**Hand-over note: benchtop liquid handling workstation**

I visited a maker of laboratory instruments that sells to hospital and research labs. They want an automated workstation that carries eight pipetting tips over a deck of plates, and they expect to sell 200 a year. It is a premium instrument: buyers pay for reliable results, but will compare prices.

**Work**
- At least ten microplates on the deck (ANSI/SLAS footprint, 127.76 x 85.48 mm), every well within reach and each needle within 1 mm of the well's middle.
- Tip spacing from 9 mm (96-well plates) to 18 mm (24-well plates), changed during a run.
- Each tip draws its own volume, from 5 to 400 µl, at its own height.
- Labware up to 150 mm tall must pass under the tips.
- Across the whole deck in 2 s.
- One tip may push with 30 N through a sealing film and give no more than 0.5 mm. Unloaded, tip height over the deck may vary by 0.5 mm.
- No throw-away tips. They are rinsed between samples, from 8 litres of water, and the rinse must not overflow.

**Place**
- Everything, bottles included, stands on a bench 2.0 m long and 0.95 m deep, under cupboards 1.0 m above it.
- At most 120 kg with empty bottles.
- 240 V single phase, 500 W.
- Room temperature, water-based reagents, wiped with mild disinfectant. Spills must not reach live parts.

**Safety**
- A stop button, or opening the front guard, ends all motion within 0.5 s. Nothing restarts until someone resets it.

**The maker's shop**
- Machining and sheet metal. The tooling budget covers a few simple moulds without moving cores.
- Two fitters build each machine without a crane, so no one should have to hold a heavy unit while it is bolted.

---

## What the deck and the tips ask for

Twelve nests in two rows of six, at 150 mm pitch, exceed the ten asked for. The outermost well column lies 375 + 49.5 = 424.5 mm from the middle, so X travels ±435 mm. Y travels 350 mm. A needle point moves from 105 to 300 mm over the bench. Plates stand at 106 mm, so 194 mm is clear under raised tips.

The hard cases are one tip pushing 30 N at the front of the arm, and eight separately driven tips only 9 mm apart.

## Choices that set the layout

| Question | Chosen | Rejected | Why |
|---|---|---|---|
| Carrying the arm | One rear beam, arm cantilevered | Guides front and rear | A front guide would stiffen the arm, but needs a second machined beam set parallel 0.7 m away |
| Moving the liquid | Syringes on the rear wall, water-filled lines | Air pistons in the head | Rinse water must run through the tips, so the valves would travel too |
| Driving eight heights | Motors at the arm's root, shafts along it | A motor on each tip's slide | A 35 mm motor doesn't fit the 18 mm between slides on one side; eight add 8 x 165 g = 1.3 kg and their leads |
| Changing the pitch | One screw and a pantograph | A drive for each slide | Six more drives for equal gaps |

## Eight slides in 63 mm

The slides (cages) stand alternately left and right of the tip line, so each has 18 mm. They are 17.8 mm thick; only the rear one, which the belt drives, is thicker (23.8 mm) and has longer guide blocks. The others' blocks are 28.9 mm long, so neighbours on one side use different rails: four rails on each side, eight in all. Each cage has two blocks, 120 mm apart.

Each tip hangs on a toothed rack. A 4.5 mm square shaft turns its pinion, which slides along the shaft as the head moves. Of the motor leads, only the span motor's travel with the head. The rack's length is 252 mm of guide, 195 mm of travel and 24 mm of grip, which puts the raised caps at 885 mm.

Bronze links with 11 mm arms open the pitch from 9 to 20 mm. A second linkage, three times as large, ties cages 1, 4 and 7, so that pin play doesn't add up toward the middle.

## Forces against drives

| Axis | Needed | Available |
|---|---|---|
| X | 25 kg x 3 m/s² + 20 N drag = 95 N | 1.2 N m x 3 / 15.9 mm = 226 N at standstill; 120 N rated |
| Y | 5 kg x 3 m/s² + 16 blocks at about 1 N = 31 N, plus pinion drag | 0.45 N m / 6.37 mm = 71 N at standstill; 45 N rated |
| Span | 14 blocks at about 1 N = 14 N, plus pinion drag | 35 N rated |
| Z | 30 N x 5 mm / 3 = 50 N mm at the motor, plus what the rack's spring lifts beyond its weight | 140 N mm at standstill |
| Plunger | 2 bar x 8.35 mm² = 1.7 N, plus seal friction | 90 N rated |

The masses and drags are estimates. No axis has a brake. A Z motor's detent holds about 10 N mm x 3 / 5 mm = 6 N, and a rack with its tip weighs 2.2 N.

The arm's weight, taken 0.25 m ahead of its guides, makes 25 x 9.81 x 0.25 = 61 N m. Over the 102 mm between rail and shaft that is 600 N, or 300 N for each of two bushings. Pulled toward their opening, these keep half of their 4,000 N rating.

## Keeping a needle at its height

The arm bends the carriage that joins it to the guides. That plate passes through a 20 mm slot, so it can't grow much beyond 16 mm. Steel makes it three times as stiff as aluminium (210 against 69 GPa). At 30 N the arm gives an estimated 0.36 mm. A shaft twists by 150 N mm x 480 mm / (77,000 x 57.7) = 0.016 rad, which is 0.08 mm at the pinion. The push also lifts the rack through its play: 0.1 mm in the teeth and 2 x 0.05 / 4.5 x 5 = 0.11 mm in the pinion's square hole. A constant-force spring must lift each rack by more than its weight and friction: that takes up this play beforehand and leaves 0.36 + 0.08 = 0.44 mm, plus the give of Z belt and motor, which is still to be worked out. The spring's room between the racks has to be worked out too.

The arm also droops under its own weight. Two M5 jack screws behind its lower pins tilt it level before the bolts are tightened.

## Liquid and rinsing

A 3.26 mm bore and 60 mm stroke give 500 µl. With a 4 mm screw lead, one of 200 steps moves 0.17 µl. A three-port valve over each syringe connects it to the supply or the tip.

One peristaltic pump squeezes two hoses. Per turn the 4.8 mm bore feeds 18.1 mm² x 226 mm = 4.1 ml, and the 6.4 mm bore drains 7.1 ml, so the bowl empties. A bypass lets the syringes draw past the standing pump and relieves it at 1.5 bar. The waste bottle stands in a ring, whose tab holds a level switch. In a flat ring its rounded foot could stand 17.5 mm off centre, too far for the switch to see the water. So three stops, 50 mm high, are folded up from the ring: they bear on the bottle's straight wall with 1 mm of play, and keep it within 1 + 1 = 2 mm of the switch. The switch ends the rinse before the bottle is full; a broken lead ends it too.

## Materials and processes at 200 a year

| Pieces | Material | Process and what it asks |
|---|---|---|
| Side frames, arm plates | Aluminium 6061-T6 | Laser-cut; bearing and rail seats milled in one set-up |
| X beam, front beam, fascia | Aluminium 6063-T6 | Extruded, so one section end to end; X beam's lands milled |
| Covers, shelf, panels | Aluminium 5052-H32 | Laser-cut, most of them folded; reliefs at bends |
| X carriage | Steel S235 | Laser-cut; edges and groove milled |
| Deck plates | Stainless 304 | Laser-cut |
| Tiles, cages | Aluminium 6061-T6 | Milled, anodised |
| Racks, pinions | Stainless 303, brass | Ground and cut; turned and hobbed |
| Tip block, adapter, needle | PPSU, stainless 316 | Milled; turned; needle welded in |
| Beam cap, two cowls | ABS | Three two-plate moulds; 1° draft |
| Front caps, belt clamps | PA12 | Sintered, no tool |

Motors, guides, belts, syringes, valves, supply, chains and bottles are bought.

## Power, leads and stopping

A 24 V supply feeds the motors through fused branches. These are planned for 2 x 2.5 A for the syringes, 3.5 A for the arm, 4 A for X and 1.5 A for the wash pump: 14 A. With 2 A of logic that is 384 W, or about 436 W from the mains at an assumed 88% efficiency. One chain takes power, bus and eight tip lines to the arm. The lines then hang in loops to the tips.

Stop button and guard switch drop a latch that only the reset button pulls in. The motors brake first, then two relays in series cut their power after 0.3 s. Stopping X in that time takes 25 kg x 0.6 / 0.3 = 50 N. Stop and reset have plugs of different series, so they can't be swapped.

## Building and servicing it

1. Base, deck and syringe modules.
2. The X beam is lowered on to pins in the side frames, then dowelled and bolted.
3. Electronics tray and tiles.
4. The arm is built on a bench. It hangs by pins in the carriage's groove while its six bolts go in.
5. Levelling, leads, covers, front beam and guards; then the rear panel, wash pump and bottles.

With tower cover, cable chain, leads and tip lines off, the arm lifts away once those bolts are out. Two screws free the outrigger bearing plate, and any Z belt can be changed.

## Check against the brief

| Target | Verdict |
|---|---|
| Ten plates, all wells | Met: 12 |
| Within 1 mm of the well | To be tested; pegs and nest take up to 0.15 + (128.2 - 127.51) / 2 = 0.5 mm in X with the shortest plate that ANSI/SLAS allows |
| 9 to 18 mm pitch | Met: 9 to 20 |
| 5 to 400 µl | Range met: 500 µl; accuracy at 5 µl to be tested |
| 150 mm labware | Met at the needles: 194 mm; clearance of the hanging lines to be tested |
| Deck in 2 s | 0.87 / 0.6 + 0.6 / 3 = 1.65 s; motor torque at 1,080 rpm to be tested |
| 0.5 mm give at 30 N | Missed by estimate: 0.36 + 0.08 + 0.21 of play = 0.65 mm, plus the give of Z belt and motor |
| 0.5 mm level | Estimated 0.3 mm after setting; to be tested |
| 8 litres, no overflow | Met at the bowl: 10-litre bottles, drain faster than feed. Met at the waste bottle, which a second 8 litres would overflow, as long as it stands in its ring: the level switch ends the rinse at 18.8 cm x 475 cm² = 8.9 litres. Missed with the bottle out of its ring |
| Bench and cupboards | Met before the side guards: 1.175 + 0.644 = 1.82 m from the bottles to the right line loops, which leaves 0.18 m for the side guards; 0.85 m with guard closed; 0.885 m high, which leaves 1.0 - 0.885 = 0.115 m for guards above the arm |
| 120 kg | Estimated 91 to 104 kg before the side guards; to be weighed |
| 500 W | Met by estimate: about 436 W with every branch at its planned load |
| Stop in 0.5 s | 0.3 s by design; to be tested. The guard has a single Hall switch, which can fail on and hide an open guard: it needs a second, monitored one or a safety-rated type |
| Spills | Front gutter and sealed rear joint; to be tested. Not shown under the syringes, where a leak can enter the electronics bay through eight open plunger slots, 9 mm wide: these need covers |
| A few simple moulds | Met: three; three extrusion dies come on top, and the maker has yet to say whether the budget bears them |
| No heavy unit held | Met: X beam and arm rest on pins before they are bolted |
| Mild disinfectant | To be tested on the clear plastics |
| Price | Not costed; parts, tools and fitters' hours at 200 a year have to be priced |

A flat front guard would leave 123 mm free over the deck, enough for a hand to reach the needles. So a folded foot of the same 5 mm polycarbonate is screwed to it, and slopes back between the posts to 5 mm from the fascia, above the stop button.

The sides are open, so a hand can still reach the moving arm and needles there: safe guarding is missed. Fixed guards round the line loops at both sides, with ways through for the hoses, must prevent that. How high guards and front beam must stand against reaching over, or whether a cover must close the top, has to be worked out by ISO 13857, below the cupboards and within the 120 - 104 = 16 kg that are left.

At the left end of X the hanging lines reach up to 644 mm from the middle. Close to the frame, at 530 mm, the wash pump would stand 114 mm inside their reach. So its side stands at 670 mm and the waste bottle's at 683 mm, and the 670 - 644 = 26 mm between lines and pump leaves room for the left guard's wall.

Weak spots I accept:
- Spills can drip through the deck's peg holes on to the bench.
- Only 64 mm of needle and adapter fits into a narrow tube.
- Some controller leads share a plug type and need labels.
- The beam's 17 threads for the X rail need a good jig.
- Laser-cut edges are deburred by hand.

One stays open: the level switch sees only a bottle that stands in its ring, so a waste bottle that isn't put back there after emptying can overflow. The ring must get a contact that the bottle closes, without which the pump doesn't run.

The model below has no rack springs, side guards, bottle contact, slot covers or better guard switch yet. Release waits until all are made, the reach over guards and front beam is settled, and a sprung rack, measured at 30 N, gives no more than 0.5 mm.

design.py (build123d, millimetres) builds the pieces and their assembly, and ends with product, the parts list, where each made piece names the folder of its shop programs. Part 1 of 6:

FILE: design.py
"""Benchtop liquid handling workstation: an X-Y gantry with eight tips on a variable pitch, eight syringe pumps and a wash pump.

The datum is on the bench under the middle of the deck's front edge. Plates keep the datum's Y and Z, so that mating holes share one list.
"""

import math
from contextlib import contextmanager, nullcontext
from functools import cache

from build123d import *


RIGHT, LEFT, REAR, FRONT, UP, DOWN = (1, 0, 0), (-1, 0, 0), (0, 1, 0), (0, -1, 0), (0, 0, 1), (0, 0, -1)
SIDES = (-1, 1)

# Threads and standard parts
PORT, FINE_M5, BARB = 6.35, 5.0, 10.0  # 1/4-28 UNF flat-bottom fluid port, M5 x 0.5, M10 x 1
PITCH = {2.5: 0.45, 3: 0.5, 4: 0.7, 5: 0.8, 6: 1.0, 8: 1.25, 10: 1.5}
PORT_PITCH, FINE_PITCH, BARB_PITCH = 0.907, 0.5, 1.0
CLEAR = {2.5: 2.9, 3: 3.4, 4: 4.5, 5: 5.5, 6: 6.6, 8: 9}
CAP_HEAD = {2.5: 4.5, 3: 5.5, 4: 7, 5: 8.5, 6: 10, 8: 13}
BUTTON_HEAD = {3: (5.7, 1.65), 4: (7.6, 2.2), 5: (9.5, 2.75), 6: (10.5, 3.3)}
SUNK_HEAD = {3: 6.72, 4: 8.96}
NEMA = {11: (28, 23, 2.5, 22), 14: (35, 26, 3, 22), 17: (42, 31, 3, 22), 23: (57, 47.14, 5, 38.1)}  # body, bolt square, thread, pilot
PILOT_H, PILOT_PLAY, FLAT = 2, 0.2, 0.5  # FLAT: how deep a shaft is flattened for its set screw
MINI_H, MINI_RAIL_W, MINI_RAIL_H, MINI_BLOCK, MINI_HOLES = 10, 9, 6.5, (28.9, 20), ((5, 7.5), (-5, -7.5), (5, -7.5), (-5, 7.5))  # MGN9C ball guide
LONG_BLOCK, LONG_HOLES, MINI_PITCH = (39.9, 20), ((8, -7.5), (-8, 7.5)), 20  # MGN9H block
SENSOR_L, SENSOR_GAP, BUFFER_GAP, MAGNET = 25, 1, 4, (4, 2)  # a Hall switch trips about 8 mm from its magnet; beside a buffer it stands further back
BUFFER, PANEL_PLAY, SEAM = 10, 0.2, 0.3
DRAFT, RIB_DRAFT, FORK_W, FORK_T, FORK_END, BOSS_D = 1, 0.5, 16, 2.5, 7, 9  # moulded pieces
SHEET, PANEL, LEAD_IN, PRESS, BEARING_PRESS, GLUE_GAP = 1.5, 2, 0.5, 0.02, 0.01, 0.05
DOWEL, DOWEL_IN, DOWEL_OUT, DOWEL_PLAY, EDGE_STOCK = 4, 8, 6, 0.02, 0.5  # EDGE_STOCK: what laser or saw leaves on an edge that is milled
BEARING_SLIP, BEARING_LEAD = 0.02, 0.3
FORK_PLAY, FORK_LEAD, REST_PIN = 0.1, (1, 2), (6, 20)  # a unit that is lowered between two plates has this play and this lead-in, and comes to rest on pins

# Base and deck
HALF_W, DECK_D, DECK_Z, DECK_T, DECK_GAP = 508, 560, 100, 2.5, 0.25
FRAME_T, FRAME_REAR, HOOD_TOP, FRAME_FOOT, FRAME_ARCH = 12, 715, 578, 16, 34
FRAME_TOP = HOOD_TOP - SHEET
UPRIGHT_Y, UPRIGHT_WINDOWS = 562, ((596, 692, 85, 190), (596, 692, 215, 370))
POST_TOP, POST_REAR, POST_FRONT = 502, ((-52, 320), (-78, 502)), ((-104, 502), (-97, 260), (-66, 34))
POST_SCREWS = ((-72, 360), (-40, 190))  # spare fixings, filled by their screws
SPARE_Y, SPARE_Z, SPARE_POST_Z = (70, 490), (40, 60, 80), 481  # open holes for accessories
CROSS_W, CROSS_H, CROSS_Y, CROSS_SCREW_Z = 20, 50, (20, 558), (59, 85)
CROSS_TOP = DECK_Z - DECK_T
BEARER_W, BEARER_H, BEARER_X, BEARER_SCREW_Z = 12, 30, (-300, 0, 300), (74, 90)
FOOT_X, FOOT_D, FOOT_GRIP = 440, 38, 16
DECK_SCREW_X, DECK_SCREW_INSET, DECK_LINE_Y, ENGRAVED = (22, 470), (0, -5), 75, 0.3
DECK_HOLE, GRID_X, GRID_Y, GRID_COLUMNS, GRID_ROWS, FRONT_ROW = 6.3, 50, 53.5, 9, 7, 88
FASCIA_FACE, FASCIA_SCREWS = -22, ((-10, 28), (-10, 88))
FASCIA_SECTION = ((-1, 100, 1), (-12, 100, 6), (-22, 80, 20), (-22, 18, 8), (-1, 18, 1), (-1, 22, 1), (-5, 22, 1), (-5, 33, 3), (-18, 33, 2),
                  (-18, 79, 6), (-16, 83, 1), (6, 83, 3), (6, 92, 1), (3, 92, 1), (3, 86, 2), (-5, 86, 2), (-5, 96, 1), (-1, 96, 1))
GUTTER_Y, GUTTER_Z, GUTTER_DRAIN_X, GUTTER_DRAIN_D = 1, 83, 360, 3.5  # under the slit at the deck's front edge; it drains to the bench, far from the buttons
STOP_AT, STOP_D, RESET_AT, RESET_D = (12, 52), 16, (-22, 52), 8

# Tiles and labware
PLATE_L, PLATE_W, NEST_PLAY = 127.76, 85.48, 0.4  # ANSI/SLAS 1-2004 microplate footprint
TILE_L, TILE_W, TILE_T, FENCE_H, FENCE_L = 137, 95, 6, 14, 11
TILE_X = [(k - 2.5) * 3 * GRID_X for k in range(6)]
TILE_Y = [FRONT_ROW, FRONT_ROW + 4 * GRID_Y]
NEST_RELIEF, NEST_RELIEF_IN, NEST_LEAD, NEST_LEAD_ANGLE, NEST_LEAD_R = 5, 1.6, 2, 30, 1.5
PEG_D, PEG_L, PEG_OUT, CLIP_X, CLIP_T, CLIP_FOOT, CLIP_BLADE = 6, 10, 5, -14, 0.3, (30, 7), (15, 24)
CLIP_R, CLIP_LEAN, CLIP_CROWN, CLIP_NOSE, CLIP_TAIL = 2, 3, 5.2, (1.2, 7.7), (0.8, 1.4)  # the nose stands 1.2 mm into the nest, below the top of the lowest flange of ANSI/SLAS 3-2004
BOWL_AT, BOWL_SIZE, BOWL_DRAIN = (TILE_X[0] - GRID_X / 2, FRONT_ROW + 6 * GRID_Y), (78, 96, 108), (21, 30, 22)
BOWL_WALL, BOWL_BASIN, BOWL_PEG_L, BOWL_R = 5, 40, 16, 7
RIDGE_W, RIDGE_DROP, WELL_D, WELL_DEEP, SPILLWAY = 16, 10, 7, 40, (4, 3)

# Front beam and shield
BEAM_HALF, BEAM_FACE, BEAM_BACK, BEAM_H, BEAM_CAP_T = 541, -112, -68, 68, 6
BEAM_SECTION = ((BEAM_BACK, POST_TOP, 2), (BEAM_BACK, POST_TOP + BEAM_H, 2), (-119, POST_TOP + BEAM_H, 2), (-115, 606, 4), (-100, 606, 1), (-100, 610, 1),
                (-119, 610, 7), (-124, 563, 3), (BEAM_FACE, 556, 3), (BEAM_FACE, POST_TOP, 2))
BEAM_ROOM = ((-71, 508, 2), (-71, 531, 1), (-82, 531, 3), (-82, 541, 3), (-71, 541, 1), (-71, 567, 2), (-109, 567, 2), (-109, 528, 2), (-106, 525, 2), (-106, 508, 2))
BEAM_CAP_SCREW = (-77, POST_TOP + BEAM_H / 2)
GUSSET, GUSSET_Y, GUSSET_LEG, GUSSET_SCREW_Z, GUSSET_BOLT, GUSSET_SENSOR = 42, -91, 8, (494, 468), 36, (6, 481)
SHIELD_HALF, SHIELD_T, SHIELD_Z = 520, 5, (223, 499)
SHIELD_FOOT = (500, 20, (87.2, 91))  # half the width of its foot, which passes between the posts, its upright leg, and where its slope ends: 5 mm from the fascia
SHIELD_FOOT_SCREWS = [(230 * k, SHIELD_Z[0] + 10) for k in range(-2, 3)]
HINGE_X, HINGE_W, HINGE_LEAF, HINGE_T, HINGE_R, HINGE_Z, HINGE_SCREW = 335, 58, 29, 8, 7, 501, (16, 18)
HINGE_Y = BEAM_FACE - HINGE_T

# Pump wall and housing
WALL_Y, WALL_T, WALL_H, WALL_SCREW_Z = DECK_D, 8, 285, (107, 377)
WALL_BACK = WALL_Y + WALL_T
BAR_W, LOW_BAR_Z, HIGH_BAR_Z, BAR_SCREW_Z = 20, (97, 117), (368, 408), ((107,), (378, 398))
PUMPS, PUMP_PITCH, FIRST_PUMP, PUMP_GAP, PUMP_SCREW_X = 8, 69.5, -80, 0.5, 28
PUMP_X = [FIRST_PUMP + k * PUMP_PITCH for k in range(PUMPS)]
BLANK_T, BLANK_X, FILLER_X = 3, (-HALF_W + PUMP_GAP, PUMP_X[0] - PUMP_PITCH / 2), (PUMP_X[-1] + PUMP_PITCH / 2, HALF_W - PUMP_GAP)
BLANK_SCREW_X, FILLER_SCREW_X = (-486, -310, -130), (474,)
MANIFOLD_AT, MANIFOLD_D, MANIFOLD_T, MANIFOLD_SCREW_R, PORT_DEPTH, PASSAGE = (-180, 334), 46, 26, 17, 7, 2
MANIFOLD_PORT_H, MANIFOLD_ANGLES = 12, [45 * k for k in range(PUMPS)]
SHELF_Y, SHELF_LIP, SHELF_SCREW_X, SHELF_SLOT = (522, 632), 24, (-460, -160, 200, 460), (122, 548, 36, 32)
SHELF_Z = HIGH_BAR_Z[1] + SHEET
SHELF_HOLE, SHELF_HOLE_PITCH, SHELF_HOLE_X = 7, 25, 475
HARNESS_AT = (122, 394, 16)  # way through the upper bar
COVER_Y, COVER_SCREW_Z, COVER_LIP, HOOD_Y, HOOD_SCREW_Z = 588, (465, 545), 11, 608, (440, 520)
COVER_STEP, COVER_STEP_Z = 3, (430, 440)
GUARD_AT, GUARD_D, GUARD_PLAY = ((COVER_Y + HOOD_Y) / 2, 570), 8, 0.1  # a rod halves the carriage's slot into two gaps of 6 mm, which take no finger
GUARD_TUNNEL, TUNNEL_DROP = 10.5, 0.4  # the rod sags between the side frames, so its tunnel lies lower than its ends
CAP_T, CAP_Y, CAP_Z, CAP_R, CAP_WALL = 27, (585, 722), (392, HOOD_TOP), 14, 3
CAP_MID = sum(CAP_Z) / 2
CAP_SCREWS = ((704, CAP_MID - 66), (704, CAP_MID + 66), (600, CAP_MID))
FLOOR_Z, FLOOR_Y, BACK_SCREW_Z, FLOOR_GROMMET = 64, 569, (120, 250, 350), (-122, 620)
TRAY_SPACER, TRAY_HALF, TRAY_LEFT, TRAY_TOP, TRAY_SCREW_X, TRAY_WINDOW = 60, 503, -425, 385, (-412, -140, 200, 490), (50, 125, 195)
TRAY_Y = WALL_BACK + BAR_W + TRAY_SPACER
TRAY_FACE = TRAY_Y + SHEET
END_Y, END_Z, END_SCREWS = (590, 712), (68, 392), ((704, 96), (704, 380), (600, 202), (600, 382))
INLET_AT, INLET_CUT, DATA_AT, GLAND_AT, EARTH_AT = (622, 138), (28, 48), (668, 164), (668, 112), (660, 232)
PANEL_EARTH_AT, TRAY_EARTH_AT, FRAME_EARTH_AT, DECK_EARTH_AT = (-460, 240), (-400, 246), ((580, 260), (580, 200)), (-400, 85)
EARTH_STUD, LUG_T, LUG_L, TOOTHED_WASHER, EARTH_NUT_H = (4, 16), 1, 14, (8, 0.8), 4
SUPPLY_AT, SUPPLY_SIZE, SUPPLY_SCREWS = (-280, 155), (230, 127, 41), (150, 90)
DRIVER_AT, DRIVER_SIZE, DRIVER_FOOT, DRIVER_SCREWS = (-345, 300), (100, 75, 34), (118, 4), 112
BOARD, CONTROLLER, BOARD_INSET, BOARD_T, STANDOFF = (110, 76), (160, 100), 5, 1.6, 8
MOTOR_SOCKETS, INPUT_SOCKETS = [(22 * k - 33, 31) for k in range(4)], [(22 * k - 33, -31) for k in range(4)]
BUS_SOCKETS, PROBE_SOCKETS = ((-47, 0), (47, 0)), [(11 * k - 38.5, -30) for k in range(8)]
BRANCHES = ("wash", "x power", "pump bus 1", "pump bus 2", "arm bus")  # of the motor rail, each with a fuse of its own
CONTROL_SOCKETS = {"supply": (62, -36), **{name: (-68, 17 * k - 34) for k, name in enumerate(BRANCHES)},
                   **{name: (14 * k - 10, 43) for k, name in enumerate(("reset", "stop", "shield", "x home", "usb", "x step"))}}
CONTROLLER_AT, PUMP_BOARD_AT = (-190, 300), [((PUMP_X[k] + PUMP_X[k + 1]) / 2, 250) for k in range(0, PUMPS, 2)]
TRAY_WAYS = [(FLOOR_GROMMET[0], 165), *[(x, 325) for x, _ in PUMP_BOARD_AT]]  # for the leads from under the deck and from the syringe modules
VENT, VENT_PITCH, VENT_AT = (60, 5), 11, [(-300, 240), *[(x, z) for x, _ in PUMP_BOARD_AT for z in (140, 345)]]

# Syringe module, about the foot of its front face
VALVE_Z, VALVE_D, VALVE_T, VALVE_SCREW, PLUG_D, SYRINGE_Y = 243, 32, 22, 6.7, 10, -12
VALVE_PORT_DEPTH, VALVE_SLEEVE, SHOULDER_GAP = 6, (3.2, 5), 0.5
STROKE, PIN_Z, PIN_D, SLOT_W, SLOT_TOP = 60, 120, 7.5, 9, 146
BARREL_D, BARREL_BORE, BARREL_Z, DEAD_STROKE = 9, 3.26, (152, 216), 0.3  # 500 microlitres in 60 mm
SCREW_Y, SCREW_D, SCREW_LEAD, NUT_SCREW = 40, 8, 4, 8
BRACKET_W, BRACKET_T, BRACKET_Z, BRACKET_ANGLE, BRACKET_SKIM, BRACKET_SCREWS = 62, 6, 144, (60, 40, 8), 1, ((-26, 172), (26, 172))
BRACKET_BACK, NUT_D, NUT_FLOAT = BRACKET_ANGLE[2] - BRACKET_SKIM, 10.2, 0.6
PUMP_RAIL_X, PUMP_RAIL_Z, PUMP_RAIL_L, PUMP_RAIL_SCREWS = 22, 90, 100, (-40, 40)
SLIDER_X, SLIDER_D, SLIDER_H, PUMP_SENSOR_X, PUMP_STOP_Y = (-14, 34), 36, 26, 25.5, 50

# X axis
ARM_X, X_END = 412, 435  # 870 mm of travel
X_BEAM_Y, X_BEAM_SCREWS = (656, 686), [(y, z) for y in (664, 678) for z in (417, 557)]
X_RAIL_Z, X_RAIL_W, X_RAIL_H, X_GUIDE_H, X_GUIDE_L = 432, 15, 15, 28, 1014
X_SHAFT_Z, X_SHAFT_D, X_SHAFT_H, X_SHAFT_FOOT, X_BUSH_H, X_BUSH = 534, 20, 27, 45, 25, (54, 60)
CARRIAGE_Y, CARRIAGE_HALF, CARRIAGE_Z, X_BLOCK_U = (590, 606), 63, (413, 700), 32
X_LAND_Y, X_SHAFT_LAND_Y = CARRIAGE_Y[1] + X_GUIDE_H, CARRIAGE_Y[1] + X_BUSH_H + X_SHAFT_H
X_SHOULDER = X_SHAFT_LAND_Y - X_BEAM_Y[0]  # both lands are milled so deep
X_BEAM_SECTION = ((656, 412, 1), (686, 412, 2), (686, 562, 2), (656, 562, 2), (656, 446, 2), (X_LAND_Y - X_SHOULDER, 446, 2), (X_LAND_Y - X_SHOULDER, 418, 2), (656, 418, 2))
X_BEAM_ROOM = ((681, 422, 2), (681, 552, 2), (665, 552, 2), (665, 512, 2), (662, 508, 2), (662, 440, 4), (641, 440, 2), (641, 424, 2), (660, 424, 1), (660, 422, 1))
X_BLOCK_HOLES, X_RAIL_PITCH, X_BUSH_HOLES, X_SHAFT_PITCH = 26, 60, (39, 45), 150  # HGH15CA blocks, and open ball bushings in housings
X_RAIL_SCREWS, X_SHAFT_SCREWS = [X_RAIL_PITCH * k for k in range(-8, 9)], [(X_SHAFT_PITCH * k, s * 15) for k in range(-3, 4) for s in SIDES]
X_BEAM_DOWELS = [(sum(X_BEAM_Y) / 2, z) for _, z in X_BEAM_SCREWS[:2]]
X_BEAM_RESTS = [(y, z - REST_PIN[0] / 2) for y, z in ((sum(X_BEAM_Y) / 2, X_BEAM_SECTION[0][1]), (640, X_BEAM_SECTION[-1][1]))]
X_BEAM_HALF, CARRIAGE_EDGE = HALF_W - FORK_PLAY / 2, CARRIAGE_HALF - FORK_PLAY / 2
X_PULLEY_X, X_BELT_Y, X_BELT_Z, X_BELT_W, X_BELT_T, X_TEETH, X_PITCH = 475, 627, 478, 15, 2.2, 20, 5
X_BELT_R = X_TEETH * X_PITCH / math.tau
X_CLAMP_L, X_CLAMP_Z, X_CLAMP_JAW, X_CLAMP_SCREWS = 30, (478, 503), 5, ((-8, 485), (8, 485))
X_MOTOR_Z, X_STAGE, X_STAGE_Y, X_PLATE_T, X_PLATE_HALF, X_PLATE_SCREWS = 329, (20, 60, 3), 707, 5, 30, (-13, 0, 13)  # teeth, teeth, pitch
CARTRIDGE_D, CARTRIDGE_L, CARTRIDGE_FLANGE, CARTRIDGE_SCREW_R, X_SPINDLE_D = 34, 38, (56, 5), 22.5, 10
IDLER_PLATE, IDLER_SCREWS, IDLER_SLOT, X_TENSION = (56, 48, 10), ((-18, -15), (18, 15)), 6, 4
X_BUFFER_AT, X_BUFFER_D, X_SENSOR_AT, X_SENSOR_WAY, X_BLOCK_SEAT, X_BUSH_SEAT = (602, 503), 25, (598, 525), (640, 402), 4.5, 9
X_MAGNET, X_SENSOR_GAP = (8, 3), 8  # the X switch trips 13 mm from this magnet in its steel seat, and stands behind all that the buffer can give
CHAIN_Y, CHAIN_W, CHAIN_H, CHAIN_END_L, CHAIN_FIXED_X, CHAIN_MOVING_U, CHAIN_TOP_Z, CHAIN_SCREW = 548, 42, 20, 26, 84, 42, 544, 14

# Arm, about its middle plane
ARM_HALF, ARM_Z, ARM_REAR, NOSE_Y, NOSE_TOP, NOSE_KNEE, NOSE_SEAM = 99, (418, 685), 520, -64, -50, 620, -24
STEP_Y, STEP_Z, SLOT_HALF = 482, 718, 35
TOWER_Y, TOWER_Z = (545, 690), (HOOD_TOP + 3, 885)  # no finger fits under the tower
COWL_FACE, COWL_WALL, COWL_R = ((484, 721), (494, 810), (516, 884.5)), 3, 8
TOWER_SKIN = (COWL_FACE, TOWER_Y[0] - SEAM, (STEP_Z + 2, TOWER_Z[1]), ARM_HALF + SHEET)
TOWER_VENTS, TOWER_VENT, TOWER_VENT_PITCH, TOWER_VENT_Z = 11, (80, 5), 10.5, 765
FAN, FAN_T, FAN_SCREWS, FAN_Y, FAN_Z = 120, 25, 105, 528, 802
COWL_SCREWS = ((556, 745), (556, 855))
SPINE_U, SPINE_T, SPINE_H, SPINE_SCREW_RISE, SPINE_DOWEL_RISE = 41, 8, 192, (-68, 0, 68), (-52, 52)
RAIL_SEAT, RAIL_SEAT_W = 1, 12
SPINE_WINDOWS = [(y, y + 100, -26, 26) for y in range(-10, 351, 120)]
FRONT_WALL, REAR_WALL = (-44, -36), (STEP_Y, STEP_Y + 10)
ROOT_T, ROOT_SCREW_Z, ROOT_BOLT_Z, ROOT_WINDOW = 8, (636, 656, 676), (598, 638, 678), (620, 672, 610, 690)
ROOT_LANDS, ROOT_DOWEL_Z = ((TOWER_Z[0], 595), (628, 716)), (588, 700)
HOOK_PIN, HEEL_PIN = (sum(CARRIAGE_Y) / 2, CARRIAGE_Z[1] - 4), (CARRIAGE_Y[0] - REST_PIN[0] / 2, 588)  # the arm hangs in a groove on top of the carriage, and leans on its face
JACK_U, JACK_THREAD, ROOT_BOLT_HOLE = 57, 5, 7  # a jack screw behind each heel pin levels the arm to the deck, within the play of its bolts
ROOT_OUTLINE = ((REAR_WALL[1], ROOT_LANDS[1][0]), (516, ROOT_LANDS[1][0], 8), (516, ROOT_LANDS[0][1], 8), (REAR_WALL[1], ROOT_LANDS[0][1]), (REAR_WALL[1], ROOT_LANDS[0][0]),
                (684, ROOT_LANDS[0][0], 5), (684, 875, 5), (548, 875, 5), (548, ROOT_LANDS[1][1], 10), (REAR_WALL[1], ROOT_LANDS[1][1]))  # its heel passes between two Z belts
TOWER_SCREWS, TOWER_BOARDS, HANGER_SCREWS = ((560, 591), (674, 591)), ((622, 750), (622, 832)), ((548, 606), (564, 606))
COVER_SCREWS = ((sum(FRONT_WALL) / 2, 640), (sum(REAR_WALL) / 2, 695))
NOSE_SCREW_U, LEAD_WAY = 70, (85, 637, 14)
WINDOW_Y, WINDOW_Z, WINDOW_R, WINDOW_T, SKIRT_TOP = (208, 292, 485), (458, 519), 15, 2, 528
GUIDE_T, GUIDE_Y, GUIDE_Z, GROOVE_W, GROOVE_DEEP, GROOVE_Z, GROOVE_R = 10, (196, 512), (420, 538), 4, 3.5, 448, (22, 34, 46, 58)
STRIP_SCREWS, CORNER_SCREWS = [(y, z) for y in (312, 464) for z in (463, 514)], ((281, 514), (217, 506), (217, 428), (283, 428))
SKIRT_SCREWS, GUIDE_SPACERS, GUIDE_SCREW = ((503, 519), (464, 436), (318, 436)), ((340, 530), (204, 484)), (sum(REAR_WALL) / 2, 440)
HEAD_Z, RAIL_RISE, Y_RAIL, Y_RAIL_SCREWS = 550, (82, -38), (-30, 480), [-15 + 3 * MINI_PITCH * k for k in range(9)]
SHAFT_U, SHAFT_RISE, SHAFT_AF, JOURNAL_D, Z_BEARING = 18.5, (57, 19, -19, -57), 4.5, 4, (4, 13, 5)
Z_MOTOR_U, Z_BELT_Y, Z_TENSION, SHAFT_FLOAT, Z_STAGE = 70.5, 505, 1.5, 0.5, (16, 48, 2)  # teeth, teeth, pitch
OUTRIGGER, OUTRIGGER_Y, OUTRIGGER_SCREW_RISE, OUTRIGGER_DOWEL_RISE, OUTRIGGER_DOWEL_L = (60, 168), (511, 517), 76, 38, 32
Y_MOTOR_Y, Y_IDLER_Y, Y_BELT_U, Y_BELT_Z, Y_BELT_W, Y_TEETH, Y_PITCH, BELT_T = 540, -20, 78.5, 662, 9, 20, 2, 0.9
Y_BELT_R = Y_TEETH * Y_PITCH / math.tau
Y_POST_U, Y_POST_H, Y_POST_SCREW, Y_SENSOR_U, MOTOR_SLOT, Y_TENSION = (60, 72), 25, 8, 42, 4, 3
Y_CHAIN_U, Y_CHAIN_R, Y_CHAIN_END, Y_CHAIN_SCREW, Y_CHAIN_FIXED_Y, CABLE_BUSH = -75, 28, (20, 22, 14), 8, 275, (7.5, 9, 10)
Y_TRAY_U, Y_TRAY_Y, Y_TRAY_SCREW_Y, Y_TRAY_SCREW_RISE = -92, (45, 290), (100, 220), 62

# Head, about the line of the tips; tip 1 is the rear one
TIPS, TIP_PITCH, OPEN_PITCH = 8, 9, 20  # ANSI/SLAS 4-2004 well pitch
HEAD_Y, Y_TRAVEL, Z_TRAVEL = 425, 350, 195
DROP = (190, 190, 190, 190, 0, 190, 25, 0)  # how far each rack stands below its top
CAGE_U, CAGE_Y, DRIVE_CAGE_REAR, CAGE_H, CAGE_NIB, GUIDE_PLAY = (6, 30), (-11.3, 6.5), 12.5, 252, (2, 4, 6), 0.05
CAGES = {"High cage": (1, CAGE_Y, MINI_HOLES[0]), "Low cage": (-1, CAGE_Y, MINI_HOLES[0]), "Drive cage": (1, (CAGE_Y[0], DRIVE_CAGE_REAR), LONG_HOLES[0])}  # outer guide block high or low, faces, a block's screw
RAIL_U = SPINE_U + RAIL_SEAT
PAD_U = RAIL_U - MINI_H
CAGE_SEAT_U = PAD_U - 7.5
CAGE_SCREW_U, CAGE_SCREW_RISE, PIVOT_Y = 23, (104, 120), -8
RACK_U, RACK_W, RACK_ROOM, RIB_U, RIB_W, RIB_ROOM, RACK_GRIP = (6, 14), 6, 0.3, (8, 10), 7.8, 8, 24
RACK_L, RACK_TEETH, RACK_FIRST, RACK_SCREW_Z = CAGE_H + Z_TRAVEL + RACK_GRIP, 240, 44, (6, 18)
MODULE, PINION_TEETH, PINION_W, BACKLASH, HUB_D, BUSH_D, PINION_MOUTH = 0.5, 20, 6, 0.05, 8, 12, 6.8
PINION_R = MODULE * PINION_TEETH / 2
RACK_CAP = ((3, 18), 12, 14)
BLOCK_U, BLOCK_W, BLOCK_H, FINGER_W = (5, 22), 16.6, 60, 8.2
CHEEK_U, CHEEK_SLOT, BLOCK_LEAD = 11, RACK_W + 0.02, (0.6, 2)
CHEEK_H = RACK_GRIP + 4
ADAPTER_D, ADAPTER_L, NEEDLE_D, NEEDLE_OUT = 6, 48, 2, 16
TUBE_D, TIP_BORE, TUBE_PLAY, NEEDLE_POINT, ADAPTER_FLATS = 2, 1, 0.1, (1.5, 8), (5, -10, -4)  # line and needle have one bore; across, from, to
TAG_T, TAG_L, TAG_BORE, TAG_SLOT, TAG_PILOT, PILOT_ROOM = 0.5, 12, 5.2, 5, (5.1, 1.2), 1
ADAPTER_THREAD, SPIGOT_D, SPIGOT_L = (2.4, 10), 3.9, 11.7
LINE_FLANGE, TIP_SEAL, SEAL_SQUEEZE = (3.9, 0.3), (TUBE_D, 1), 0.2
LINE_Z, LINE_R, LINE_GROOVE, LINE_EYE, LINE_OUT = -34, 9, 2.5, (17, -44), 6
SEAL_FLOOR = SPIGOT_L + LINE_FLANGE[1] + TIP_SEAL[1] - SEAL_SQUEEZE  # over the adapter's shoulder, which lies in the plane of the block's foot
LINK_ARM, LINK_W, LINK_T, LINK_PIN, LINK_PLAY, LINK_FLOAT = 11, 6, 1.5, 3, 0.02, 0.04
SHORT_RISE, PIVOT_AF, PIVOT_LAND = 113, 5, 0.5  # the linkage lies at the height of Y belt and span screw, so that neither pitches the cage that it drives
LONG_STEP, LONG_RISE = 3, 66  # a second linkage, three times as large, ties every third cage
BRIDGE_T, BRIDGE_U, BRIDGE_Z, SPAN_U, SPAN_LEAD, SPAN_NUT_SCREW = 6, (-88, 72), (648, 680), -46, 4, 7.5
SPAN_Z, SPAN_TRAVEL = sum(BRIDGE_Z) / 2, (TIPS - 1) * (OPEN_PITCH - TIP_PITCH)
NUT_PLATE_U, SPINE_TOP = (-61, 6), HEAD_Z + SPINE_H / 2
Y_CHAIN_FLOOR = SPAN_Z - 2 * Y_CHAIN_R - Y_CHAIN_END[2] / 2
Y_CLAMP_U, Y_CLAMP_L, Y_CLAMP_H, Y_CLAMP_SCREW_U = (52, 86), 16, 15, (58, 67)
Y_BUFFER, SPAN_COLLAR = 15, 2
Y_SENSOR_GAP = 6  # the Y switch stands behind all that its buffer can give
Y_REAR = REAR_WALL[0] - Y_BUFFER - BRIDGE_T - CAGE_Y[1]
Y_BUFFER_Y = Y_REAR - Y_TRAVEL + CAGE_Y[1] - BUFFER / 2

# Wash pump, about the foot of its front wall, and bottles
WASH_AT, WASH_HALF, WASH_D, WASH_Z, WASH_STEP = (-750, -54, 0), 80, 270, (8, 312), (30, 152)
WASH_FACE = ((-19, 153), (-14, 240), (3, 306))
WASH_SKIN = (WASH_FACE, WASH_STEP[0], (WASH_STEP[1], WASH_Z[1]), WASH_HALF)
WASH_LIP, WASH_SIDE_SCREW = 36, (100, 286)
WASH_VENTS, WASH_VENT, WASH_VENT_PITCH, WASH_VENT_Z = 12, (64, 4.5), 9.5, 186
WASH_SCREW_Y, WASH_SCREW_Z, WASH_COWL_SCREWS, WASH_FEET, WASH_GLAND_Z = (25, 245), 20, ((38, 170), (38, 262)), (120, 220), 50
ROTOR_Z, TRACK_R, TRACK_W, TRACK_Z, TRACK_T, TRACK_BACK, TRACK_TOP, TRACK_CORNER = 82, 40, 104, (28, 150), 60, 8, 14, 30
TRACK_RECESS, TRACK_RECESS_DEEP = (-48, -14, 66, 112, 5), 2  # in each side of the head
HOSE_D, DRAIN_D, HOSE_WALL, HOSE_PINCH, HOSE_TOP = 8, 9.6, 1.6, 0.5, 155  # a turn feeds 4.1 ml and drains 7.1 ml
HOSE_BORE, HOSE_COLLAR, COLLAR_SEAT, COLLAR_PLAY, HOSE_SLOT_R = HOSE_D - 2 * HOSE_WALL, (7, 1), 2, 0.2, 3  # a collar is so much longer and wider than its hose
ROLLERS, ROLLER_D, ROLLER_R, ROLLER_PIN, ROTOR_D, ROTOR_T, ROTOR_HUB, ROTOR_GAP = 3, 16, 29.3, 5, 70, 7, 24, 1
ROLLER_BEARING, ROLLER_PLAY, ROLLER_PIN_L, DISC_ARM_W, KEY_HOLE = (ROLLER_PIN, 11, 5), 0.5, 45, 10, 6
ROLLER_RIB, LANE_W = (20.4, 2), (13, 16)  # squeezed flat, the hoses are 11.9 and 14.9 wide
ROLLER_L = sum(LANE_W) + 3 * ROLLER_RIB[1]
LANES = ((ROLLER_RIB[1], ROLLER_RIB[1] + LANE_W[0]), (ROLLER_L - ROLLER_RIB[1] - LANE_W[1], ROLLER_L - ROLLER_RIB[1]))
HOSES = {name: (d, -TRACK_BACK - ROTOR_GAP - ROTOR_T - ROLLER_PLAY - sum(lane) / 2) for name, d, lane in zip(("Pump hose", "Drain hose"), (HOSE_D, DRAIN_D), LANES)}
DISC_T, LID_T, GEARHEAD_PCD, WASH_SHAFT = 3, 4, 35, 8
LID_SCREWS = [(s * 46, z) for s in SIDES for z in (86, 140)]
BYPASS_HALF, BYPASS_T, BYPASS_Z, SUCTION_Z, PRESSURE_Z, BYPASS_SCREWS = 30, 24, (84, 142), 130, 100, ((-21, 115), (21, 115))
GALLERY_D, BARB_DEPTH, VALVE_CARTRIDGE, CARTRIDGE_SEAT_Z, CARTRIDGE_WAY, CARTRIDGES = 7, 10, (8, 14), 122, 5, {"Relief valve": -9, "Check valve": 9}
BOTTLE_AT, BOTTLE_D, BOTTLE_H, BOTTLE_SHOULDER, BOTTLE_NECK, BOTTLE_CAP = ((-1050, 280), (-808, 400)), 250, 385, 270, 83, (104, 62)  # pump and bottles stand clear of the hanging lines, which reach 644 mm out
LEVEL_SWITCH, LEVEL_Z, WASH_GLAND_X = (10, 20, 30), 190, (0, 45)  # the switch trips at 8.9 litres; its lead has the second gland
LEVEL_GAP, LEVEL_RING, LEVEL_STOPS = 1, 280, (60, 180, 300)  # LEVEL_STOPS: their angles from the switch
LEVEL_STOP_H = 50  # the bottle's wall is straight from 25 mm up

# Cables and tubes
POWER_D, FEED_D, MOTOR_LEAD_D, SIGNAL_D, CORE_D, PROBE_LEAD_D, WRAP_D, PLUG_H, BEND = 6, 3.6, 3, 2.5, 1.5, 1.6, 13, 4, 3.2  # BEND in diameters
LOOM_Y, BAY_Y, FLOOR_RUN_Z, TUBE_RUN_Z, TUBE_Y, PIN_PITCH = 700, 634, 40, 396, WALL_Y + SYRINGE_Y, 2.5
RESET_PIN_PITCH = 2  # the reset button's socket is a JST PH, which doesn't take the stop button's JST XH plug
CHAIN_LOOP_X, Y_LOOP_Y, ARM_LOOM_U, ARM_DROP_Y, ARM_CROSS_Y, HANGING = 10, 245, 85, 515.5, 522, (180, 300)


# Features that the pieces share

def on(point, way, across=None):
    """A place at point whose z axis runs along way."""
    return Plane(origin=point, x_dir=across or (REAR if abs(way[0]) > 0.5 else RIGHT), z_dir=way).location


def along(point, way, length):
    return tuple(p + w * length for p, w in zip(point, way))


def square(pitch, centre=(0, 0)):
    """The corners of a bolt pattern; the first two lie on a diagonal."""
    a, b = pitch if isinstance(pitch, tuple) else (pitch, pitch)
    return [(centre[0] + i * a / 2, centre[1] + j * b / 2) for i, j in ((1, 1), (-1, -1), (1, -1), (-1, 1))]


def polar(r, degrees):
    return r * math.cos(math.radians(degrees)), r * math.sin(math.radians(degrees))


def at_x(x, points):
    return [(x, y, z) for y, z in points]


def at_y(y, points):
    return [(x, y, z) for x, z in points]


def at_z(z, points):
    return [(x, y, z) for x, y in points]


def block(xs, ys, zs, mode=Mode.ADD):
    with Locations((min(xs), min(ys), min(zs))):
        Box(abs(xs[1] - xs[0]), abs(ys[1] - ys[0]), abs(zs[1] - zs[0]), align=Align.MIN, mode=mode)


def bosses(points, way, d, length, mode=Mode.ADD):
    with Locations(*[on(p, way) for p in points]):
        Cylinder(d / 2, length, align=(Align.CENTER, Align.CENTER, Align.MIN), mode=mode)


def holes(points, way, d, depth):
    bosses(points, way, d, depth, Mode.SUBTRACT)


def tapped(points, way, size, depth, pitch=None):
    """Blind threads, with the tap drill two pitches deeper."""
    pitch = pitch or PITCH[size]
    holes(points, way, size, depth)
    holes(points, way, round(size - pitch, 2), depth + 2 * pitch)


def magnet_seat(point, way, size=MAGNET):
    holes([point], way, size[0] + 2 * GLUE_GAP, size[1])


def dowel_seats(points, way, d=DOWEL, depth=DOWEL_IN):
    """Reamed so that the dowels are pressed in."""
    holes(points, way, d - PRESS, depth)


def dowel_holes(points, way, depth, d=DOWEL):
    """Reamed so that the piece slips on to its dowels."""
    holes(points, way, d + DOWEL_PLAY, depth)


def shaft_flat(d, zs):
    """On the +x side of a shaft that lies along z."""
    block((d / 2 - FLAT, d), (-d, d), zs, Mode.SUBTRACT)


def countersunk(points, way, d, mouth):
    """A 90 degree cone from the diameter mouth down to the hole d."""
    with Locations(*[on(p, way) for p in points]):
        Cone(mouth / 2, d / 2, (mouth - d) / 2, align=(Align.CENTER, Align.CENTER, Align.MIN), mode=Mode.SUBTRACT)


def outline(points, mode=Mode.ADD):
    """A sketch face through corners (a, b) or (a, b, radius)."""
    face = Face(Wire.make_polygon([p[:2] for p in points]))
    for p in points:
        if len(p) > 2:
            face = face.fillet_2d(p[2], [face.vertices().sort_by_distance(p[:2])[0]])
    add(face, mode=mode)


def window(a0, a1, b0, b1, r, mode=Mode.SUBTRACT):
    with Locations(((a0 + a1) / 2, (b0 + b1) / 2)):
        RectangleRounded(abs(a1 - a0), abs(b1 - b0), r, mode=mode)


def circles(points, d):
    with Locations(*points):
        Circle(d / 2, mode=Mode.SUBTRACT)


def turned(profile, mode=Mode.ADD):
    """A body of revolution about z, from its corners (r, z)."""
    with BuildSketch(Plane.XZ) as half:
        outline(profile)
    revolve(half.sketch, Axis.Z, mode=mode)


def folded(plane, points, t, width):
    """A strip whose outer face runs through points, bent at an inside radius of one thickness, and drawn out along the plane's normal."""
    ways = [(Vector(q) - Vector(p)).normalized() for p, q in zip(points, points[1:])]
    turns = [math.copysign(1, a.cross(b).Z) for a, b in zip(ways, ways[1:])]
    normals = [way.rotate(Axis.Z, 90 * turns[-1]) for way in ways]
    inner = [Vector(p) + (m + n) * (t / (1 + m.dot(n))) for p, m, n in zip(points, [normals[0], *normals], [*normals, normals[-1]])]
    radii = [2 * t if turn == turns[-1] else t for turn in turns]
    with BuildSketch(plane) as section:
        outline([points[0], *[(*p, r) for p, r in zip(points[1:], radii)], points[-1], (inner[-1].X, inner[-1].Y), *[(p.X, p.Y, 3 * t - r) for p, r in zip(inner[-2::-1], radii[::-1])], (inner[0].X, inner[0].Y)])
    extrude(section.sketch, width, dir=plane.z_dir)


def tapered(plane, points, shape, sizes, length):
    """Ribs or bosses that stand from the plane toward its normal, with their draft; sizes hold at the tip."""
    with BuildSketch(plane) as root:
        with Locations(*points):
            shape(*[size + (1 if shape is Circle else 2) * length * math.tan(math.radians(RIB_DRAFT)) for size in sizes])
    extrude(root.sketch, length, taper=RIB_DRAFT)


def insert_seats(points, way, depth):
    """Seats for M4 inserts, cored on down their bosses."""
    holes(points, way, 5, 7)
    with BuildSketch(*[on(p, way) for p in points]) as pins:
        Circle(2.4)
    extrude(pins.sketch, depth, taper=RIB_DRAFT, mode=Mode.SUBTRACT)


def cowl_skin(face, back, zs, half, inset=0, reach=0):
    """A hood's solid shape, drawn from its back; the bowed face runs through three points (y, z)."""
    front, rear = face[0][0] - 10, back + 40
    beyond = lambda point, z: (rear, point[1] + (z - point[1]) * (rear - point[0]) / (back - point[0]))
    wide = lambda y: half - inset + (y - back) * math.tan(math.radians(DRAFT))
    with BuildPart(mode=Mode.PRIVATE) as body:
        with BuildSketch(Plane.YZ):
            with BuildLine():
                ThreePointArc(*face)
                Polyline(face[2], beyond(face[2], zs[1]), beyond(face[0], zs[0]), face[0])
            make_face()
            if inset:
                offset(amount=-inset, kind=Kind.INTERSECTION)
        extrude(amount=2 * half, both=True)
        with BuildSketch():
            outline([(s * wide(y), y) for s, y in ((-1, front), (1, front), (1, back + reach), (-1, back + reach))])
        extrude(amount=2 * zs[1], mode=Mode.INTERSECT)
        fillet(body.edges().filter_by(GeomType.LINE, reverse=True), COWL_R - inset)
    return body.part


def cowl(skin, seat, screws, size, vents, vent, vent_pitch, vent_z):
    """A moulded hood with a row of grooves and a vent in each. Its forked lugs have their seats at x = +-seat; where seat is negative they face inward."""
    face, _, _, half = skin
    front, y, levels = face[0][0] - 5, screws[0][0], [vent_z + k * vent_pitch for k in range(vents)]
    middle = abs(seat - FORK_T / 2 - (FORK_END + 4) * math.tan(math.radians(RIB_DRAFT)))
    add(cowl_skin(*skin))
    add(cowl_skin(*skin, COWL_WALL), mode=Mode.SUBTRACT)
    with BuildPart(mode=Mode.PRIVATE) as lugs:
        tapered(Plane((0, front, 0), UP, REAR), [(z, s * middle) for s in SIDES for _, z in screws], Rectangle, (FORK_W, FORK_T), y + FORK_END - front)
        add(cowl_skin(*skin, 1, 30), mode=Mode.INTERSECT)
        with BuildSketch(Plane.YZ):
            for _, z in screws:
                outline([(y + dy, z + s * (CLEAR[size] / 2 + dy / 20)) for dy, s in ((0, -1), (FORK_END, -1), (FORK_END, 1), (0, 1))])
            with Locations(*screws):
                Circle(CLEAR[size] / 2)
        extrude(amount=half, both=True, mode=Mode.SUBTRACT)
    add(lugs.part)
    bow = Edge.make_three_point_arc(*face)
    spots = [(bow.find_intersection_points(Axis((0, z, 0), RIGHT))[0].X, z) for z in levels]
    with BuildSketch(*[Plane((0, y - 2, z), RIGHT, REAR) for y, z in spots]) as slots:
        Rectangle(*vent)
    extrude(slots.sketch, 7, taper=3, mode=Mode.SUBTRACT)
    with BuildSketch(Plane.YZ) as grooves:
        with Locations(*spots):
            Rectangle(2, 1.5)
    extrude(grooves.sketch, half - COWL_R - 1, both=True, mode=Mode.SUBTRACT)

# Base, deck and front frame

def make_side_frame():
    bar_y = WALL_BACK + BAR_W / 2
    with BuildPart() as part:
        with BuildSketch(Plane.YZ):
            outline([(-50, FRAME_FOOT), (70, FRAME_FOOT, 30), (110, FRAME_ARCH, 30), (470, FRAME_ARCH, 30), (510, FRAME_FOOT, 30), (FRAME_REAR, FRAME_FOOT, 10), (FRAME_REAR, FRAME_TOP, 4),
                     (COVER_Y, FRAME_TOP, 4), (COVER_Y, HIGH_BAR_Z[1], 1), (UPRIGHT_Y, HIGH_BAR_Z[1], 8), (UPRIGHT_Y, DECK_Z, 12), (-50, DECK_Z)])
            with BuildLine():
                ThreePointArc((0, DECK_Z), *POST_REAR)
                Line(POST_REAR[-1], POST_FRONT[0])
                front = ThreePointArc(*POST_FRONT)
                TangentArc(POST_FRONT[-1], (-44, FRAME_FOOT), tangent=front % 1)
                Polyline((-44, FRAME_FOOT), (0, FRAME_FOOT), (0, DECK_Z))
            make_face()
            for room in UPRIGHT_WINDOWS:
                window(*room, 20)
            circles([(y, z) for y in CROSS_Y for z in CROSS_SCREW_Z], CLEAR[6])
            circles([*FASCIA_SCREWS, *X_BEAM_SCREWS, *[(bar_y, z) for bar in BAR_SCREW_Z for z in bar], *[(GUSSET_Y, z) for z in (*GUSSET_SCREW_Z, SPARE_POST_Z)]], CLEAR[5])
            circles([*CAP_SCREWS, *[(y, z) for y in SPARE_Y for z in SPARE_Z]], CLEAR[4])
            circles([*POST_SCREWS, *END_SCREWS, *FRAME_EARTH_AT], 4)
            circles([X_BUFFER_AT], 6)
            circles([X_SENSOR_AT], FINE_M5)
            circles([X_SENSOR_WAY], 7)
            circles(X_BEAM_DOWELS, DOWEL + DOWEL_PLAY)
            circles(X_BEAM_RESTS, REST_PIN[0] - PRESS)
            circles([GUARD_AT], GUARD_D + GUARD_PLAY)
        extrude(amount=FRAME_T / 2, both=True)
        countersunk([(-FRAME_T / 2, *GUARD_AT)], RIGHT, GUARD_D + GUARD_PLAY, GUARD_D + 2 * LEAD_IN)
        holes([(0, COVER_Y, GUARD_AT[1])], REAR, 4, GUARD_AT[0] - COVER_Y)
        tapped([(0, FRAME_REAR, z) for z in BACK_SCREW_Z + HOOD_SCREW_Z], FRONT, 4, 10)
        tapped([(0, COVER_Y, z) for z in COVER_SCREW_Z], REAR, 4, 10)
    return part.part


def make_cross_member():
    """Front and rear alike; the rear one lies against the lower wall bar, and takes the deck's earth lead."""
    with BuildPart() as part:
        block((-HALF_W, HALF_W), (-CROSS_W / 2, CROSS_W / 2), (-CROSS_H, 0))
        for s in SIDES:
            tapped([(s * HALF_W, 0, z - CROSS_TOP) for z in CROSS_SCREW_Z], (-s, 0, 0), 6, 16)
        tapped([(s * x, DECK_SCREW_INSET[1], 0) for s in SIDES for x in DECK_SCREW_X], DOWN, 3, 9)
        tapped([(s * FOOT_X, 0, -CROSS_H) for s in SIDES], UP, 10, FOOT_GRIP + 10)
        tapped([(DECK_EARTH_AT[0], CROSS_W / 2, DECK_EARTH_AT[1] - CROSS_TOP)], FRONT, 4, 11)
        holes([(x, -CROSS_W / 2, z - CROSS_TOP) for x in BEARER_X for z in BEARER_SCREW_Z], REAR, CLEAR[5], CROSS_W)
    return part.part


def make_deck_bearer():
    half = (CROSS_Y[1] - CROSS_Y[0] - CROSS_W) / 2
    with BuildPart() as part:
        block((-BEARER_W / 2, BEARER_W / 2), (-half, half), (-BEARER_H, 0))
        for s in SIDES:
            tapped([(0, s * half, z - CROSS_TOP) for z in BEARER_SCREW_Z], (0, -s, 0), 5, 13)
    return part.part


def make_fascia():
    with BuildPart() as part:
        with BuildSketch(Plane.YZ):
            outline(FASCIA_SECTION)
        extrude(amount=HALF_W, both=True)
        for s in SIDES:
            tapped(at_x(s * HALF_W, FASCIA_SCREWS), (-s, 0, 0), 5, 12)
        holes(at_y(FASCIA_FACE, [STOP_AT]), REAR, STOP_D + PANEL_PLAY, 6)
        holes(at_y(FASCIA_FACE, [RESET_AT]), REAR, RESET_D + PANEL_PLAY, 6)
        holes([(s * GUTTER_DRAIN_X, GUTTER_Y, GUTTER_Z) for s in SIDES], UP, GUTTER_DRAIN_D, 6)
    return part.part


def deck_screws(side):
    return [(side * x, y + DECK_SCREW_INSET[1]) for x in DECK_SCREW_X for y in CROSS_Y]


def deck_plate(side):
    with BuildPart() as part:
        with BuildSketch():
            window(side * DECK_GAP, side * (HALF_W - DECK_GAP), 0, DECK_D - DECK_GAP, 1, Mode.ADD)
            circles([(side * (k + 0.5) * GRID_X, FRONT_ROW + row * GRID_Y) for k in range(GRID_COLUMNS) for row in range(GRID_ROWS)], DECK_HOLE)
            circles(deck_screws(side), CLEAR[3])
        extrude(amount=-DECK_T)
        countersunk(at_z(0, deck_screws(side)), DOWN, CLEAR[3], SUNK_HEAD[3])
        with Locations((side * HALF_W / 2, DECK_LINE_Y)):
            Box(HALF_W, ENGRAVED, 2 * ENGRAVED, mode=Mode.SUBTRACT)
    return part.part


def make_left_deck_plate():
    return deck_plate(-1)


def make_right_deck_plate():
    return deck_plate(1)


NEST_L, NEST_W = round(PLATE_L + NEST_PLAY, 1), round(PLATE_W + NEST_PLAY, 1)
NEST_RELIEFS = square((NEST_L - 2 * NEST_RELIEF_IN, NEST_W - 2 * NEST_RELIEF_IN))
NEST_LEAD_H = NEST_LEAD / math.tan(math.radians(NEST_LEAD_ANGLE))


def nest(r):
    """The room between the four fences."""
    RectangleRounded(NEST_L, NEST_W, r)
    Rectangle(TILE_L - 2 * FENCE_L, TILE_W)
    Rectangle(TILE_L, TILE_W - 2 * FENCE_L)


def make_tile():
    """The reliefs take any corner that ANSI/SLAS 1-2004 allows, and the bevelled fences lead in a plate that is put down 2 mm aside."""
    with BuildPart() as part:
        with BuildSketch():
            RectangleRounded(TILE_L, TILE_W, 3)
        extrude(amount=TILE_T + FENCE_H)
        with BuildSketch(Plane.XY.offset(TILE_T)):
            nest(NEST_LEAD_R)
            with Locations(*NEST_RELIEFS):
                Circle(NEST_RELIEF / 2)
        extrude(amount=FENCE_H, mode=Mode.SUBTRACT)
        with BuildSketch(Plane.XY.offset(TILE_T + FENCE_H - NEST_LEAD_H)):
            RectangleRounded(NEST_L, NEST_W, NEST_LEAD_R)
        extrude(amount=NEST_LEAD_H, taper=-NEST_LEAD_ANGLE, mode=Mode.SUBTRACT)
        holes([(s * GRID_X, 0, 0) for s in SIDES], UP, PEG_D - PRESS, TILE_T)
        tapped([(CLIP_X, -TILE_W / 2, TILE_T / 2)], REAR, 3, 9)
    return part.part


def make_tile_clip():
    """About the tile's front edge. A hairpin spring: its inner leg is a ramp, and its nose presses the plate's flange on the rear fences with 1.7 N.
    So a plate comes out with 1 N, and the tile, which weighs 2.2 N, stays on the deck."""
    (foot_w, foot_h), (blade_w, blade_h), (reach, nose_z), half = CLIP_FOOT, CLIP_BLADE, CLIP_NOSE, CLIP_T / 2
    nose_y, top = (TILE_W - NEST_W) / 2 + reach - 0.1, blade_h - half
    with BuildPart() as part:
        with BuildSketch(Plane.YZ):
            with BuildLine():
                FilletPolyline((-half, 0), (-half, foot_h + 1), (-CLIP_LEAN, top), (CLIP_CROWN - CLIP_LEAN, top), (nose_y, nose_z), (nose_y - CLIP_TAIL[0], nose_z - CLIP_TAIL[1]), radius=CLIP_R + half)
            trace(line_width=CLIP_T)
        extrude(amount=blade_w / 2, both=True)
        with BuildSketch(Plane.XZ):
            window(-foot_w / 2, foot_w / 2, 0, foot_h, 1, Mode.ADD)
        extrude(amount=CLIP_T)
        holes([(0, 0, TILE_T / 2)], FRONT, CLEAR[3], CLIP_T)
    return part.part


WELL_Y = [(k - (TIPS - 1) / 2) * TIP_PITCH for k in range(TIPS)]
TROUGH_X = [(s * RIDGE_W / 2, s * (BOWL_SIZE[0] / 2 - BOWL_WALL)) for s in SIDES]


def make_wash_bowl():
    """Eight wells stand in a ridge down the middle, so that the bowl serves either way round. Each spills sideways into two waste troughs, 30 mm lower, which drain through one wall."""
    (w, d, h), (drain_x, drain_y, drain_z) = BOWL_SIZE, BOWL_DRAIN
    floor, ridge, end = h - BOWL_BASIN, h - RIDGE_DROP, d / 2 - BOWL_WALL
    with BuildPart() as part:
        with BuildSketch():
            RectangleRounded(w, d, 5)
        extrude(amount=h)
        with BuildSketch(Plane.XY.offset(h)):
            RectangleRounded(w - 2 * BOWL_WALL, 2 * end, BOWL_R)
        extrude(amount=-RIDGE_DROP, mode=Mode.SUBTRACT)
        with BuildSketch(Plane.XY.offset(h)):
            for xs in TROUGH_X:
                window(*xs, -end, end, BOWL_R, Mode.ADD)
        extrude(amount=-BOWL_BASIN, mode=Mode.SUBTRACT)
        holes([(0, y, ridge) for y in WELL_Y], DOWN, WELL_D, WELL_DEEP)
        with Locations(*[(0, y, ridge) for y in WELL_Y]):
            Box(RIDGE_W + 2, SPILLWAY[0], 2 * SPILLWAY[1], mode=Mode.SUBTRACT)
        holes([(s * drain_x, drain_y, floor) for s in SIDES], DOWN, 12, floor - drain_z + GALLERY_D / 2 + 0.5)
        tapped([(-w / 2, drain_y, drain_z)], RIGHT, BARB, BARB_DEPTH, BARB_PITCH)
        holes([(-w / 2, drain_y, drain_z)], RIGHT, GALLERY_D, w / 2 + drain_x)
        holes([(s * GRID_X / 2, 0, 0) for s in SIDES], UP, PEG_D - 0.1, BOWL_PEG_L - PEG_OUT)
    return part.part


def hinge_screws(rise):
    return [(s * HINGE_X + t * HINGE_SCREW[0], HINGE_Z + rise * HINGE_SCREW[1]) for s in SIDES for t in SIDES]


def make_front_beam():
    with BuildPart() as part:
        with BuildSketch(Plane.YZ):
            outline(BEAM_SECTION)
            outline(BEAM_ROOM, Mode.SUBTRACT)
        extrude(amount=BEAM_HALF, both=True)
        for s in SIDES:
            tapped(at_x(s * BEAM_HALF, [BEAM_CAP_SCREW]), (-s, 0, 0), 4, 10)
        holes([(s * (HALF_W - GUSSET_BOLT), GUSSET_Y, POST_TOP) for s in SIDES], UP, 5, 8)
        holes(at_y(BEAM_FACE, hinge_screws(1)), REAR, 4, 8)
    return part.part


def make_front_cap():
    """Two tongues enter the beam and keep the cap from turning."""
    with BuildPart() as part:
        with BuildSketch(Plane.YZ):
            window(BEAM_FACE, BEAM_BACK, -BEAM_H / 2, BEAM_H / 2, 3, Mode.ADD)
        extrude(amount=BEAM_CAP_T)
        fillet(part.faces().sort_by(Axis.X)[-1].edges(), 2)
        for s in SIDES:
            block((-6, 0), (-105.7, -71.3), (s * 18, s * 23))
        holes([(0, BEAM_CAP_SCREW[0], 0)], RIGHT, CLEAR[4], BEAM_CAP_T)
    return part.part


def make_gusset():
    """About the corner between post and beam."""
    with BuildPart() as part:
        with BuildSketch(Plane.XZ):
            outline([(0, 0), (-GUSSET, 0), (-GUSSET, -GUSSET_LEG, 2), (-GUSSET_LEG, -GUSSET_LEG, 22), (-GUSSET_LEG, -GUSSET, 2), (0, -GUSSET)])
            circles([(-GUSSET_SENSOR[0], GUSSET_SENSOR[1] - POST_TOP)], FINE_M5)
        extrude(amount=FRAME_T / 2, both=True)
        tapped([(0, 0, GUSSET_SCREW_Z[0] - POST_TOP)], LEFT, 5, 10)
        holes([(0, 0, GUSSET_SCREW_Z[1] - POST_TOP)], LEFT, 5, 14)
        holes([(-GUSSET_BOLT, 0, 0)], DOWN, CLEAR[5], GUSSET_LEG)
    return part.part


SHIELD_TARGET = (HALF_W - GUSSET_SENSOR[0], GUSSET_SENSOR[1])


def make_shield():
    with BuildPart() as part:
        with BuildSketch(Plane.XZ):
            window(-SHIELD_HALF, SHIELD_HALF, *SHIELD_Z, 6, Mode.ADD)
            circles(hinge_screws(-1), CLEAR[4])
            circles(SHIELD_FOOT_SCREWS, CLEAR[3])
        extrude(amount=-SHIELD_T)
        magnet_seat(*at_y(SHIELD_T, [SHIELD_TARGET]), FRONT)
    return part.part


def make_shield_foot():
    """On the shield's rear face; it slopes back to the fascia, so that no hand passes under the shield."""
    half, leg, end = SHIELD_FOOT
    with BuildPart() as part:
        folded(Plane.YZ.offset(-half), [(SHIELD_T, SHIELD_Z[0] + leg), (SHIELD_T, SHIELD_Z[0]), end], SHIELD_T, 2 * half)
        holes(at_y(SHIELD_T, SHIELD_FOOT_SCREWS), REAR, CLEAR[3], SHIELD_T)
    return part.part


# Pump wall and housing

def wall_bar(zs, screw_z, end_z):
    front = [x + s * PUMP_SCREW_X for x in PUMP_X for s in SIDES] + [*BLANK_SCREW_X, *FILLER_SCREW_X]
    block((-HALF_W, HALF_W), (0, BAR_W), zs)
    tapped([(x, 0, screw_z) for x in front], REAR, 3, 9)
    tapped([(x, BAR_W, screw_z) for x in TRAY_SCREW_X], FRONT, 4, 8)
    for s in SIDES:
        tapped([(s * HALF_W, BAR_W / 2, z) for z in end_z], (-s, 0, 0), 5, 12)


def make_lower_wall_bar():
    with BuildPart() as part:
        wall_bar(LOW_BAR_Z, WALL_SCREW_Z[0], BAR_SCREW_Z[0])
    return part.part


def make_upper_wall_bar():
    with BuildPart() as part:
        wall_bar(HIGH_BAR_Z, WALL_SCREW_Z[1], BAR_SCREW_Z[1])
        tapped([(x, BAR_W / 2, HIGH_BAR_Z[1]) for x in SHELF_SCREW_X], DOWN, 4, 10)
        holes(at_y(0, [HARNESS_AT[:2]]), REAR, HARNESS_AT[2], BAR_W)
    return part.part


def manifold_screws(centre=(0, 0)):
    return [(centre[0] + x, centre[1] + z) for x, z in (polar(MANIFOLD_SCREW_R, a) for a in (22.5, 112.5, 202.5, 292.5))]


def make_blank_panel():
    with BuildPart() as part:
        with BuildSketch(Plane.XZ):
            window(*BLANK_X, DECK_Z, DECK_Z + WALL_H, 1, Mode.ADD)
            circles([(x, z) for x in BLANK_SCREW_X for z in WALL_SCREW_Z], CLEAR[3])
            circles(manifold_screws(MANIFOLD_AT), 3)
        extrude(amount=BLANK_T)
    return part.part


def make_filler_panel():
    with BuildPart() as part:
        with BuildSketch(Plane.XZ):
            window(*FILLER_X, DECK_Z, DECK_Z + WALL_H, 1, Mode.ADD)
            circles([(x, z) for x in FILLER_SCREW_X for z in WALL_SCREW_Z], CLEAR[3])
        extrude(amount=BLANK_T)
    return part.part
